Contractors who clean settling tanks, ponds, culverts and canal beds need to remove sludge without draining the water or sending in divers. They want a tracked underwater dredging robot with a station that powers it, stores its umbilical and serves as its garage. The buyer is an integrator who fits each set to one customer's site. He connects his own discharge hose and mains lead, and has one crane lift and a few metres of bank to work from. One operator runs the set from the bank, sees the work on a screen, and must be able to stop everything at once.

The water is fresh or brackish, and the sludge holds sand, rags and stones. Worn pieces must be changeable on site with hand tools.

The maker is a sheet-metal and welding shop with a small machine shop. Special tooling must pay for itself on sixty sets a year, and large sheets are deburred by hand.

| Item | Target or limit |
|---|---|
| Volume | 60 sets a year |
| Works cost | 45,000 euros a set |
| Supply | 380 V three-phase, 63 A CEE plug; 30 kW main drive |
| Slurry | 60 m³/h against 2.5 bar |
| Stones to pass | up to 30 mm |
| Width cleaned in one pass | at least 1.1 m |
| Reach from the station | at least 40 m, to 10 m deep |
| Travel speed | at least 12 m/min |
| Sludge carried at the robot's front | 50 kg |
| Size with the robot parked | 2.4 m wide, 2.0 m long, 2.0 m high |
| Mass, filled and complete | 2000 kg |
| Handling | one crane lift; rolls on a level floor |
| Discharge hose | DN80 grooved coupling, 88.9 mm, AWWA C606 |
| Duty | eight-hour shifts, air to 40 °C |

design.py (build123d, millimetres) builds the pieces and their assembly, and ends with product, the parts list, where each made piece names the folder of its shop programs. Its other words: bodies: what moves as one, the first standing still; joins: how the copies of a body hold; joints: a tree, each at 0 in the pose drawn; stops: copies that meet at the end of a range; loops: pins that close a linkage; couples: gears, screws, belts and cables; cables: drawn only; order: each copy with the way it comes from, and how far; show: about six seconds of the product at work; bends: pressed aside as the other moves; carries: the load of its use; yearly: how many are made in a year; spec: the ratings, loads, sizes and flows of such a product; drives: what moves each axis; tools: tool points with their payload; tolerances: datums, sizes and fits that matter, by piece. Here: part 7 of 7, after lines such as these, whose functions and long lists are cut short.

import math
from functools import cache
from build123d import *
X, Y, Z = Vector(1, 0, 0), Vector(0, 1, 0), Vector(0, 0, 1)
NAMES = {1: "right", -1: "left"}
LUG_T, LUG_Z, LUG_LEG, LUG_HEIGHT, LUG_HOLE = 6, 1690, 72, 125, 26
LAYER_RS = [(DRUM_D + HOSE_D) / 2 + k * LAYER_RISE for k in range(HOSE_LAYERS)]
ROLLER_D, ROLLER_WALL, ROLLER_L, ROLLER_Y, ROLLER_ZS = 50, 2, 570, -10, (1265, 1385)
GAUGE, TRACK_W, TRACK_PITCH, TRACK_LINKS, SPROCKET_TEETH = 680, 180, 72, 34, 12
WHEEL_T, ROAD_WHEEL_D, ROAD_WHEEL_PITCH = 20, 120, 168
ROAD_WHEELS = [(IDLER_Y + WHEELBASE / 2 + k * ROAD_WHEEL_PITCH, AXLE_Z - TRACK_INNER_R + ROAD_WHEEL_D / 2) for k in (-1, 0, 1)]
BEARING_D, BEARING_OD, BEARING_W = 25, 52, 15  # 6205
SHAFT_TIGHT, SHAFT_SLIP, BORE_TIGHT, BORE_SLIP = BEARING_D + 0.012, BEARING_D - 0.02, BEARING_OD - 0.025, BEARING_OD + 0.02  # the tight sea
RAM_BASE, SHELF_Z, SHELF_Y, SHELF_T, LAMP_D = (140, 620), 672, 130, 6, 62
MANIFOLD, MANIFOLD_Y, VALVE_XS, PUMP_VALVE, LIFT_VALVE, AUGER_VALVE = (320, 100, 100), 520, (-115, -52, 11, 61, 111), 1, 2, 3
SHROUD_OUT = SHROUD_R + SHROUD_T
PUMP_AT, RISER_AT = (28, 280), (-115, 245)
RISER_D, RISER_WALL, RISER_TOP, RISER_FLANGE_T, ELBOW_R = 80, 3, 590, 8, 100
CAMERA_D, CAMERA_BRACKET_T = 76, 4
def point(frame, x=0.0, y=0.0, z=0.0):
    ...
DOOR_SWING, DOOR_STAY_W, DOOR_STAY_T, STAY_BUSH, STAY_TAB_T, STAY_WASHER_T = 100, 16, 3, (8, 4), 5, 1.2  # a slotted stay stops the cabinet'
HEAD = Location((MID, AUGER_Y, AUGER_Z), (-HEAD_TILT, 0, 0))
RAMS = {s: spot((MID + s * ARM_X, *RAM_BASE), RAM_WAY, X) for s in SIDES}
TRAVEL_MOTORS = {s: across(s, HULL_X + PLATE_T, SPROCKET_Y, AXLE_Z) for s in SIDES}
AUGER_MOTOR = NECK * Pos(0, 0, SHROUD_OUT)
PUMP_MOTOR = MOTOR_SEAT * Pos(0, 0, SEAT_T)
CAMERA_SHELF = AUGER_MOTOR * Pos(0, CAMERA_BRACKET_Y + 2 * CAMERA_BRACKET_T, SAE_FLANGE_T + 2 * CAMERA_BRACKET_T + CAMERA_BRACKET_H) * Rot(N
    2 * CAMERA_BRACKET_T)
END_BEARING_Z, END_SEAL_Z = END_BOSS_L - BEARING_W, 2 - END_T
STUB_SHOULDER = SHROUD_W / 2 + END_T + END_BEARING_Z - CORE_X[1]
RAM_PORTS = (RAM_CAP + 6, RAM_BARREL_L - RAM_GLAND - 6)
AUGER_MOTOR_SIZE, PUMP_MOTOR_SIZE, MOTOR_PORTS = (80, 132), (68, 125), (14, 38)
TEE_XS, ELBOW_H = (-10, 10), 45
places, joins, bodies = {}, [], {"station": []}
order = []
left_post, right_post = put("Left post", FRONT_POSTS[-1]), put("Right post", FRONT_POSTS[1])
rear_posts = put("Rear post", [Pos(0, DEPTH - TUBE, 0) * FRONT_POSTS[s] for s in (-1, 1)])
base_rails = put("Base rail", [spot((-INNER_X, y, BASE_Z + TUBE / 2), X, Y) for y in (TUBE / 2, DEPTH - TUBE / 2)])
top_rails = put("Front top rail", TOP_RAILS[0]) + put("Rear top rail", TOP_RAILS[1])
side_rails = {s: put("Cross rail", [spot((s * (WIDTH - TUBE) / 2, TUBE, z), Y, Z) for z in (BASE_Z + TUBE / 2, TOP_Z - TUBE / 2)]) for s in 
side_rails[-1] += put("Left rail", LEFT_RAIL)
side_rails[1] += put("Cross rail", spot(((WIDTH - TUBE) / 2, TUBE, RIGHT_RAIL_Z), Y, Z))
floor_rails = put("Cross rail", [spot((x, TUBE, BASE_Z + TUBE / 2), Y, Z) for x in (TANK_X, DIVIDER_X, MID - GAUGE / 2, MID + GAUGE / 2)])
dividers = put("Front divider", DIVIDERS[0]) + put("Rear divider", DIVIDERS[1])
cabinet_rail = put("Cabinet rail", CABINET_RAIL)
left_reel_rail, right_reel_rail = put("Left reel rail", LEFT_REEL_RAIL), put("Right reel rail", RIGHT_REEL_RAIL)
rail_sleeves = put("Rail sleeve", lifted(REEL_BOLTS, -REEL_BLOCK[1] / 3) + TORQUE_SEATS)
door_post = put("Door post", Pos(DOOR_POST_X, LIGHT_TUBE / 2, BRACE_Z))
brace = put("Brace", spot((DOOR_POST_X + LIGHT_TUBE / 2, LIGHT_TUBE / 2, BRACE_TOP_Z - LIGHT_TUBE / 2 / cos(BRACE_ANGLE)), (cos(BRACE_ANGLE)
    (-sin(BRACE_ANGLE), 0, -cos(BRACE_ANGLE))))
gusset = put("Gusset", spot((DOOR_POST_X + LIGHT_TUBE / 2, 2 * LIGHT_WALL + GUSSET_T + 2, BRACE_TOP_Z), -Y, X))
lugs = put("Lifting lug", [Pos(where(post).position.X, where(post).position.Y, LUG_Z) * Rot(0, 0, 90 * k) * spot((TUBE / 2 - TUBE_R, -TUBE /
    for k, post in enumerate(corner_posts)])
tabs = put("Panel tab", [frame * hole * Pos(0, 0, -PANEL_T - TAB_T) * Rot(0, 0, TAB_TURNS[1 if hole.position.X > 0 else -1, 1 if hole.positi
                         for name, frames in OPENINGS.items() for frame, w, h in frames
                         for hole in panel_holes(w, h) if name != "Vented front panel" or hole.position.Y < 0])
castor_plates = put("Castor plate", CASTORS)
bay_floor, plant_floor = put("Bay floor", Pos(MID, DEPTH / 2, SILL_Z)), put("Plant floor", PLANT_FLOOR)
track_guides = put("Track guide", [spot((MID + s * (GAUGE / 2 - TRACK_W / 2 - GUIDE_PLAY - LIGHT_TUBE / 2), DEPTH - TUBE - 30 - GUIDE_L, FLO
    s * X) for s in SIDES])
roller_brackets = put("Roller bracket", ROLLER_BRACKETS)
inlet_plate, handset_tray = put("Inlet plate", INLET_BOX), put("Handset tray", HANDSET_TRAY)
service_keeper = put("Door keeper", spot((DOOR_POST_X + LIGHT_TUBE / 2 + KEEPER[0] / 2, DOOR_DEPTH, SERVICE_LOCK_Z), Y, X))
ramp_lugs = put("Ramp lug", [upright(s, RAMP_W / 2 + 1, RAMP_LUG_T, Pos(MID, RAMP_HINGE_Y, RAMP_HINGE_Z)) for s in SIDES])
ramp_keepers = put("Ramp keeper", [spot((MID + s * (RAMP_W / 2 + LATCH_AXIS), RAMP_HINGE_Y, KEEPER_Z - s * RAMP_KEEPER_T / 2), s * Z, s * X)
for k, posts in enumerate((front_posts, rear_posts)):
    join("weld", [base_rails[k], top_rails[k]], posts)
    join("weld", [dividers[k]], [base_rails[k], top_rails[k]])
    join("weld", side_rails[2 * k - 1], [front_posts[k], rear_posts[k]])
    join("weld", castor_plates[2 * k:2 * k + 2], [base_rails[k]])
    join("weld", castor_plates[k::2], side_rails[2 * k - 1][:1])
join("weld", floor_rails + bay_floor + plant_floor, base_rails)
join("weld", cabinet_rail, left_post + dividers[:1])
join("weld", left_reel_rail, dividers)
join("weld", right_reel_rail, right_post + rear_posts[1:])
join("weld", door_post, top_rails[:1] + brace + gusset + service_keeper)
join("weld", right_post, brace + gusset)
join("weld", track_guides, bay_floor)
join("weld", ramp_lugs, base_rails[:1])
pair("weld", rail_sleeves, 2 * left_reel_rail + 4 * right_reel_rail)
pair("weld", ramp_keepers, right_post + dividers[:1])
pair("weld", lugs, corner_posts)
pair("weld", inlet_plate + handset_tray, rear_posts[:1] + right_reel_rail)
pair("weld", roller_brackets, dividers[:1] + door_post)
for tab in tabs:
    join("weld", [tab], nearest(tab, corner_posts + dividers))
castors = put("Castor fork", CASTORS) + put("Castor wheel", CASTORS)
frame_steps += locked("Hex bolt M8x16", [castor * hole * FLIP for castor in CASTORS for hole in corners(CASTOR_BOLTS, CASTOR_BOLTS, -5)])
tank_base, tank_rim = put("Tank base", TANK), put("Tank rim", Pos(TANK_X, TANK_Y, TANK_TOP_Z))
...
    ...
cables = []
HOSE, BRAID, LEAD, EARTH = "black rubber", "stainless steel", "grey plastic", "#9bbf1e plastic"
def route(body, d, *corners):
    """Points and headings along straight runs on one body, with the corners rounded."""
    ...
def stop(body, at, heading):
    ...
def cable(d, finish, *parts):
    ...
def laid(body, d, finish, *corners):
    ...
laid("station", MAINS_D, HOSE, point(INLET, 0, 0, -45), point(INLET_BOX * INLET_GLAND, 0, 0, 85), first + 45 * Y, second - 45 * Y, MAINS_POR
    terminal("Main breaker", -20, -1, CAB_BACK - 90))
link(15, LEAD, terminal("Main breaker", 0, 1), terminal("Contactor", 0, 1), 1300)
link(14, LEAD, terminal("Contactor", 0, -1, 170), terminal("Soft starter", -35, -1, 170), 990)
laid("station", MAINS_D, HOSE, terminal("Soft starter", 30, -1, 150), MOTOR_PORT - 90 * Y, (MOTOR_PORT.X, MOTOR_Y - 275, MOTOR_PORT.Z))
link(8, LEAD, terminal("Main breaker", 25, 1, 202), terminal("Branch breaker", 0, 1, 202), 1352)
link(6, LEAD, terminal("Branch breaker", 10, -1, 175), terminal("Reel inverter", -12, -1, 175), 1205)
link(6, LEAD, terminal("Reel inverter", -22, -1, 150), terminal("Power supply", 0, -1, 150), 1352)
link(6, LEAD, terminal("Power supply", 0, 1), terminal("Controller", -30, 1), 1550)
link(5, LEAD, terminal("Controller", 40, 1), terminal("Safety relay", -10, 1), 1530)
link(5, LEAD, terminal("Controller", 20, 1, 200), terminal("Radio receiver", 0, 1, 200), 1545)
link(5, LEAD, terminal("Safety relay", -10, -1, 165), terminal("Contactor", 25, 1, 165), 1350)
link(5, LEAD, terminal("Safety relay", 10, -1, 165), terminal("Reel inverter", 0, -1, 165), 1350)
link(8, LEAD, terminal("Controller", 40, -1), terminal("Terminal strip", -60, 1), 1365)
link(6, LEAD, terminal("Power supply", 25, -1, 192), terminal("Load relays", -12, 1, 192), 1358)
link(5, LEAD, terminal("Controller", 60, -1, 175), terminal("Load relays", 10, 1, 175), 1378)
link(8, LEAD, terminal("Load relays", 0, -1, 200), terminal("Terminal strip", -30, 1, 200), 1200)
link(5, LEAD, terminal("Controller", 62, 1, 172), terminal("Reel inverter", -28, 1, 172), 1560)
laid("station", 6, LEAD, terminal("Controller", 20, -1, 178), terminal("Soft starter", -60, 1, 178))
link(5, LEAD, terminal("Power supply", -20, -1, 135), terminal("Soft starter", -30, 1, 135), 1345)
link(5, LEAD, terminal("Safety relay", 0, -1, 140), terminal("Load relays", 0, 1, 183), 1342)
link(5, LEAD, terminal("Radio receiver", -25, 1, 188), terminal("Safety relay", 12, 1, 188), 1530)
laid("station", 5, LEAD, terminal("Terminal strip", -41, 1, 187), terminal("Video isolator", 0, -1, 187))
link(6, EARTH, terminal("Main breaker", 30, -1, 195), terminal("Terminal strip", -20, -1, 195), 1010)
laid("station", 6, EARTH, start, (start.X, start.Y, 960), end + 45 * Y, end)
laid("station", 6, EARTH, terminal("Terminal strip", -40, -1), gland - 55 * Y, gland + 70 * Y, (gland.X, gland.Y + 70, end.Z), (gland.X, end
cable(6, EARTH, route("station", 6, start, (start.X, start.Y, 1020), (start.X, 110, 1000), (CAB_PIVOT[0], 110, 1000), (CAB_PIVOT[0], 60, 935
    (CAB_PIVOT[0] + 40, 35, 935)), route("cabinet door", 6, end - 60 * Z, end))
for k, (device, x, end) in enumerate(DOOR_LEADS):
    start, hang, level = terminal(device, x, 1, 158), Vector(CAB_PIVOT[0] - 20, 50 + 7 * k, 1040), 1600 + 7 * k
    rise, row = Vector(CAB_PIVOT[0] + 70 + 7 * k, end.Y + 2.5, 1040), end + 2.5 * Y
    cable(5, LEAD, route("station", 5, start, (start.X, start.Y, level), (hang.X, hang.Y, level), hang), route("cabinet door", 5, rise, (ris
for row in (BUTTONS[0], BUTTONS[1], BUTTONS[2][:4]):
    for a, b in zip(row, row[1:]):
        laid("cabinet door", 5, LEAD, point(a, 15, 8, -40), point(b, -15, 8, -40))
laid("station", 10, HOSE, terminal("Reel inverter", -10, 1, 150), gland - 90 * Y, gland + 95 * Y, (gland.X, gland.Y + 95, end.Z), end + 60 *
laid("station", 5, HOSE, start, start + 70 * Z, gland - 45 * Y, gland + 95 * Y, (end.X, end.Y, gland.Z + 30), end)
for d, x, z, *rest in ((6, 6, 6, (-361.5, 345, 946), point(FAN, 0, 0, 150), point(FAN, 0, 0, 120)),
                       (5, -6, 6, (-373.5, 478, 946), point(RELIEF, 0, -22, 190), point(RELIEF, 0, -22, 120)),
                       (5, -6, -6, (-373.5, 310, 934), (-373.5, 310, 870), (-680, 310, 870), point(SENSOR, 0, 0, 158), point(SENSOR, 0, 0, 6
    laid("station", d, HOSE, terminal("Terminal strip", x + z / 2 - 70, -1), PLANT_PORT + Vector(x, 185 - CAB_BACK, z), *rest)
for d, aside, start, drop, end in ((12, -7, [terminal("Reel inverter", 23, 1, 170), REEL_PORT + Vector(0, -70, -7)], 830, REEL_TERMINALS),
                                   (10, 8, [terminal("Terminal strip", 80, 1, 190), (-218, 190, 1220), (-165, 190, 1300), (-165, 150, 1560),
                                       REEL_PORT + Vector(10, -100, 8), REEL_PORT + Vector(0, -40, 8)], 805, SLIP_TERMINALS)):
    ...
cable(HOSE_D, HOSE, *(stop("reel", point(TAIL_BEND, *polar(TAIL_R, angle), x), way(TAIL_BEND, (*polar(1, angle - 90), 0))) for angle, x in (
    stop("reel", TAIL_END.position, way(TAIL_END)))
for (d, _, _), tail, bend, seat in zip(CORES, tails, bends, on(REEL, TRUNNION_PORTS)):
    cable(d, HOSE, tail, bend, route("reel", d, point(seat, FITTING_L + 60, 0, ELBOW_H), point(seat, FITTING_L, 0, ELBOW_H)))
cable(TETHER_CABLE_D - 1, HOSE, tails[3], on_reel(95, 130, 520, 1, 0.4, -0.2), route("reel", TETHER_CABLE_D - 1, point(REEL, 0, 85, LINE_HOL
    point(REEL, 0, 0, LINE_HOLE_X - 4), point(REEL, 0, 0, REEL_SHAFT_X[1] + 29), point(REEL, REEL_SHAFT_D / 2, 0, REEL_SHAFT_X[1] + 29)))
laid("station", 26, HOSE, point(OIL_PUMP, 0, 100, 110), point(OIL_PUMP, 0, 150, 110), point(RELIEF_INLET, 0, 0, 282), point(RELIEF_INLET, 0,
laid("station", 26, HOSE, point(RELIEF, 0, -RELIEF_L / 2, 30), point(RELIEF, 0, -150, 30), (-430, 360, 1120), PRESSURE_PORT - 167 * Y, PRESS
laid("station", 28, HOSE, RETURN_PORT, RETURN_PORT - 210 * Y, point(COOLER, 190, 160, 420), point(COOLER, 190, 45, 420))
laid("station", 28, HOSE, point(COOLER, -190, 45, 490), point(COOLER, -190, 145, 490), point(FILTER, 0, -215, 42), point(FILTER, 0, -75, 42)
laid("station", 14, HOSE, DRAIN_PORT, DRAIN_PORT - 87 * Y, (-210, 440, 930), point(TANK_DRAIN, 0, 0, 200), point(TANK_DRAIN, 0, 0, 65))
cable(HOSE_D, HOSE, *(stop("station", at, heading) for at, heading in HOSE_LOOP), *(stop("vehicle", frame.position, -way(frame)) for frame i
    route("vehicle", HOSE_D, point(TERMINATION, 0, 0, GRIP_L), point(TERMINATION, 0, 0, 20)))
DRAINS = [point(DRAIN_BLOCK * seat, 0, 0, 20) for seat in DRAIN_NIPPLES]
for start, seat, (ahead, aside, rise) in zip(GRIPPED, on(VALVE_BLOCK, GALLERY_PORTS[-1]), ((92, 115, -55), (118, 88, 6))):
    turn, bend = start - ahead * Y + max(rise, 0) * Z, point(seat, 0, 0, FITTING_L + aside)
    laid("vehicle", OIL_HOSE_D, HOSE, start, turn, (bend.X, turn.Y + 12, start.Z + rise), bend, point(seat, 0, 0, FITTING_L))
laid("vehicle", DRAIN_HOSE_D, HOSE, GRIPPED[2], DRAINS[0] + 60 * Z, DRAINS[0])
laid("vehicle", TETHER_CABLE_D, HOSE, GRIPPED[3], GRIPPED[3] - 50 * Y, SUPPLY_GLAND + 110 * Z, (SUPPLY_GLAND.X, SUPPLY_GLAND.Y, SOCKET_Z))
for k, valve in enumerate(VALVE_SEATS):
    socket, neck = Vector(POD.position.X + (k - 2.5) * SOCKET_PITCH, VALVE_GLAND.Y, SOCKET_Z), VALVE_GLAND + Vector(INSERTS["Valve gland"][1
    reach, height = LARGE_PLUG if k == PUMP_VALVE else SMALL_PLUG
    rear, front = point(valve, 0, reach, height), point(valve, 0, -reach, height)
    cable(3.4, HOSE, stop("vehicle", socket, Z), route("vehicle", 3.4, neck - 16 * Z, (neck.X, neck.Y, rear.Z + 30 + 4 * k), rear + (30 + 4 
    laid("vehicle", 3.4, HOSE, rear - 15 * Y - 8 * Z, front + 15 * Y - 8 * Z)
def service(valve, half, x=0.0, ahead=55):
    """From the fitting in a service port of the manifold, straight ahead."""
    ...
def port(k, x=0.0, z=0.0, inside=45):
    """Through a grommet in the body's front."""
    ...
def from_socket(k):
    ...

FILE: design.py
for s, valve in ((-1, 0), (1, 4)):
    for half in (0, 1):
        (start, bend), end = service(valve, half, ahead=130 - 25 * half), point(TRAVEL_MOTORS[s], 0, s * (40 * half - 20), -115)
        laid("vehicle", 12, HOSE, start, bend, (bend.X, bend.Y, end.Z), (end.X - 70 * s, 700, end.Z), end - 70 * s * X, end)
    start, end = DRAINS[2 + (s > 0)], point(TRAVEL_MOTORS[s], 30, 0, -115)
    laid("vehicle", 10, HOSE, start, (start.X, end.Y, start.Z), (start.X, end.Y, end.Z), end)
    lamp = point(SHELVES[s < 0], 0, 30, SHELF_T + 8 + LAMP_D / 2)
    laid("vehicle", 4, HOSE, *from_socket(s), port(3 + (s < 0), inside=90)[0], lamp)

# Hoses to the cylinders and the head, each with a loop that is still slack with the head right down
for s, side in NAMES.items():
    ram, (cap_end, rod_end) = RAMS[s], RAM_PORTS
    cable(9, BRAID, route("vehicle", 9, *service(LIFT_VALVE, 0, TEE_XS[s > 0], 105), *port(5 + (s < 0), -8 * s, inside=60)),
        route(f"{side} ram", 9, point(ram, 0, 33, cap_end - 24), point(ram, 0, 33, cap_end - 9)))
    cable(9, BRAID, route("vehicle", 9, *service(LIFT_VALVE, 1, TEE_XS[s > 0], 105), *port(5 + (s < 0), 8 * s)),
          route(f"{side} ram", 9, point(ram, 16 * s, 36, cap_end - 10), point(ram, 16 * s, 36, cap_end + 60), point(ram, 0, 90, rod_end), point(ram, 0, 38, rod_end)))
for half in (0, 1):
    mouth, drop = point(HEAD * PUMP_MOTOR, -10, -PUMP_MOTOR_SIZE[0] / 2 - 10, PUMP_MOTOR_SIZE[1] - MOTOR_PORTS[half]), (72 - 6 * half) * X
    inside, outside = port(half, inside=60)
    hang, leg = outside - 70 * Y - 135 * Z, mouth - drop - (150, 95)[half] * RISE + (16, -48)[half] * AFT
    cable(20, HOSE, route("vehicle", 20, *service(PUMP_VALVE, half), inside, outside - 70 * Y, hang), stop("vehicle", (hang + leg) / 2 - (40, 62)[half] * (RISE + Z), leg - hang),
        route("head", 20, leg, mouth - drop, mouth))
    mouth, rise = point(HEAD * AUGER_MOTOR, 10, AUGER_MOTOR_SIZE[0] / 2 + 7, AUGER_MOTOR_SIZE[1] - MOTOR_PORTS[half]), (85 + 22 * half) * X
    inside, outside = port(2, 15 * half - 7.5)
    cable(14, HOSE, route("vehicle", 14, *service(AUGER_VALVE, half), inside, outside), stop("vehicle", outside + Vector(8 * half, -150, 110 - 20 * half), -Y),
          route("head", 14, mouth + rise + 60 * RISE, mouth + rise, mouth))
mouth, (inside, outside) = point(HEAD * PUMP_MOTOR, 7, PUMP_MOTOR_SIZE[0] / 2 + 4, PUMP_MOTOR_SIZE[1] - MOTOR_PORTS[1]), port(7, inside=70)  # the pump motor's case drain
cable(10, HOSE, route("vehicle", 10, DRAINS[1], (DRAINS[1].X, inside.Y, DRAINS[1].Z), inside, outside - 42 * Y,
    outside - 42 * Y - 190 * Z), route("head", 10, mouth + 59 * X - 176 * RISE, mouth + 59 * X, mouth))
CAMERA_PLUG = point(HEAD * CAMERA_SHELF, 0, 87, 4 + CAMERA_D / 2)
cable(4, HOSE, route("vehicle", 4, *from_socket(0), *port(2, 0, 12)), stop("vehicle", port(2)[1] + Vector(-60, -140, 145), -Y),
    route("head", 4, CAMERA_PLUG + 18 * AFT + 65 * X + 30 * RISE, CAMERA_PLUG + 18 * AFT + 40 * X, CAMERA_PLUG + 18 * AFT, CAMERA_PLUG))


def driven_to(mm):
    turn = lambda d: round(math.degrees(2 * mm / d))
    return {"travel": mm, "reel": turn(2 * LAYER_RS[-1]), "guide roller 1": -turn(ROLLER_D), "guide roller 2": turn(ROLLER_D),
            **{f"{side} sprocket": turn(SPROCKET_TEETH * TRACK_PITCH / math.pi) for side in NAMES.values()},
            **{f"{side} road wheel {n + 1}": turn(ROAD_WHEEL_D) for side in NAMES.values() for n in range(len(ROAD_WHEELS))}}

product = {
    "name": "Underwater dredging and cleaning robot with its power and reel station",
    "yearly": 60,
    "pieces": {
        **{piece: {"folder": piece.lower().replace(" ", "_"), "material": material, "finish": finish} for material, finish, some in MADE for piece in some},
        **{piece: {"bought": f"{STANDARDS[piece.rpartition(' ')[0]]} {piece.rpartition(' ')[2]}", "finish": STEELY}
            for piece in places if piece.rpartition(" ")[0] in STANDARDS},
        **BOUGHT},
    "bodies": bodies,
    "joins": joins,
    "joints": joints,
    "stops": [{"joint": "cabinet door", "at": DOOR_SWING, "between": ["Door stay-1", "Stay bush-2"]}],
    "loops": loops,
    "couples": couples,
    "drives": drives,
    "tools": [{"on": "Shroud-1", "at": list(HEAD.position), "payload_kg": 50}],
    "cables": cables,
    "bends": [["Door seal-1", name] for name in cab_door + door_corners],
    "order": order,
    "show": [
        {"move": {**driven_to(330), "power shaft": 1080, "fan": 1080}, "seconds": 2},
        {"move": {"lift": -24, "auger": -240, "impeller": 720}, "seconds": 1.5},
        {"light": True, "move": {"auger": -1080, "impeller": 3600, "power shaft": 3240, "fan": 3240}, "seconds": 2, "steady": True},
        {"move": {"lift": 0, "auger": -1260}, "seconds": 1.2},
        {"move": driven_to(0), "seconds": 1.5}],
    "tolerances": {  # the auger's end bearings: 25 k6 on the stub, 52 H7 in the housing
        "Auger stub": {"features": [{"at": [SHAFT_TIGHT / 2, 0, STUB_SHOULDER + BEARING_W / 2], "size": [-0.01, 0.003], "ra": 0.8}]},
        "End housing": {"features": [{"at": [0, BORE_SLIP / 2, END_BEARING_Z + BEARING_W / 2], "size": [-0.02, 0.01], "ra": 1.6}]}},
    "carries": [{"on": ["Tread plate-1"], "newtons": 5000}],
    "spec": {"grams": 2000000, "volts": 380, "watts": 30000, "size": [None, None, LUG_Z + LUG_HEIGHT],
             "loads": [{"joint": "auger", "newton_metres": 330}, {"joint": "impeller", "newton_metres": 52}, {"joint": "reel", "newton_metres": 700}],
             "flows": [{"of": "water", "bar": 2.5, "in": list(point(HEAD, 0, SHROUD_OUT + 20, 10)),
                 "out": list(point(HEAD, RISER_AT[0], RISER_AT[1] - ELBOW_R - 20, RISER_TOP + ELBOW_R)), "bore": 40}]},
}
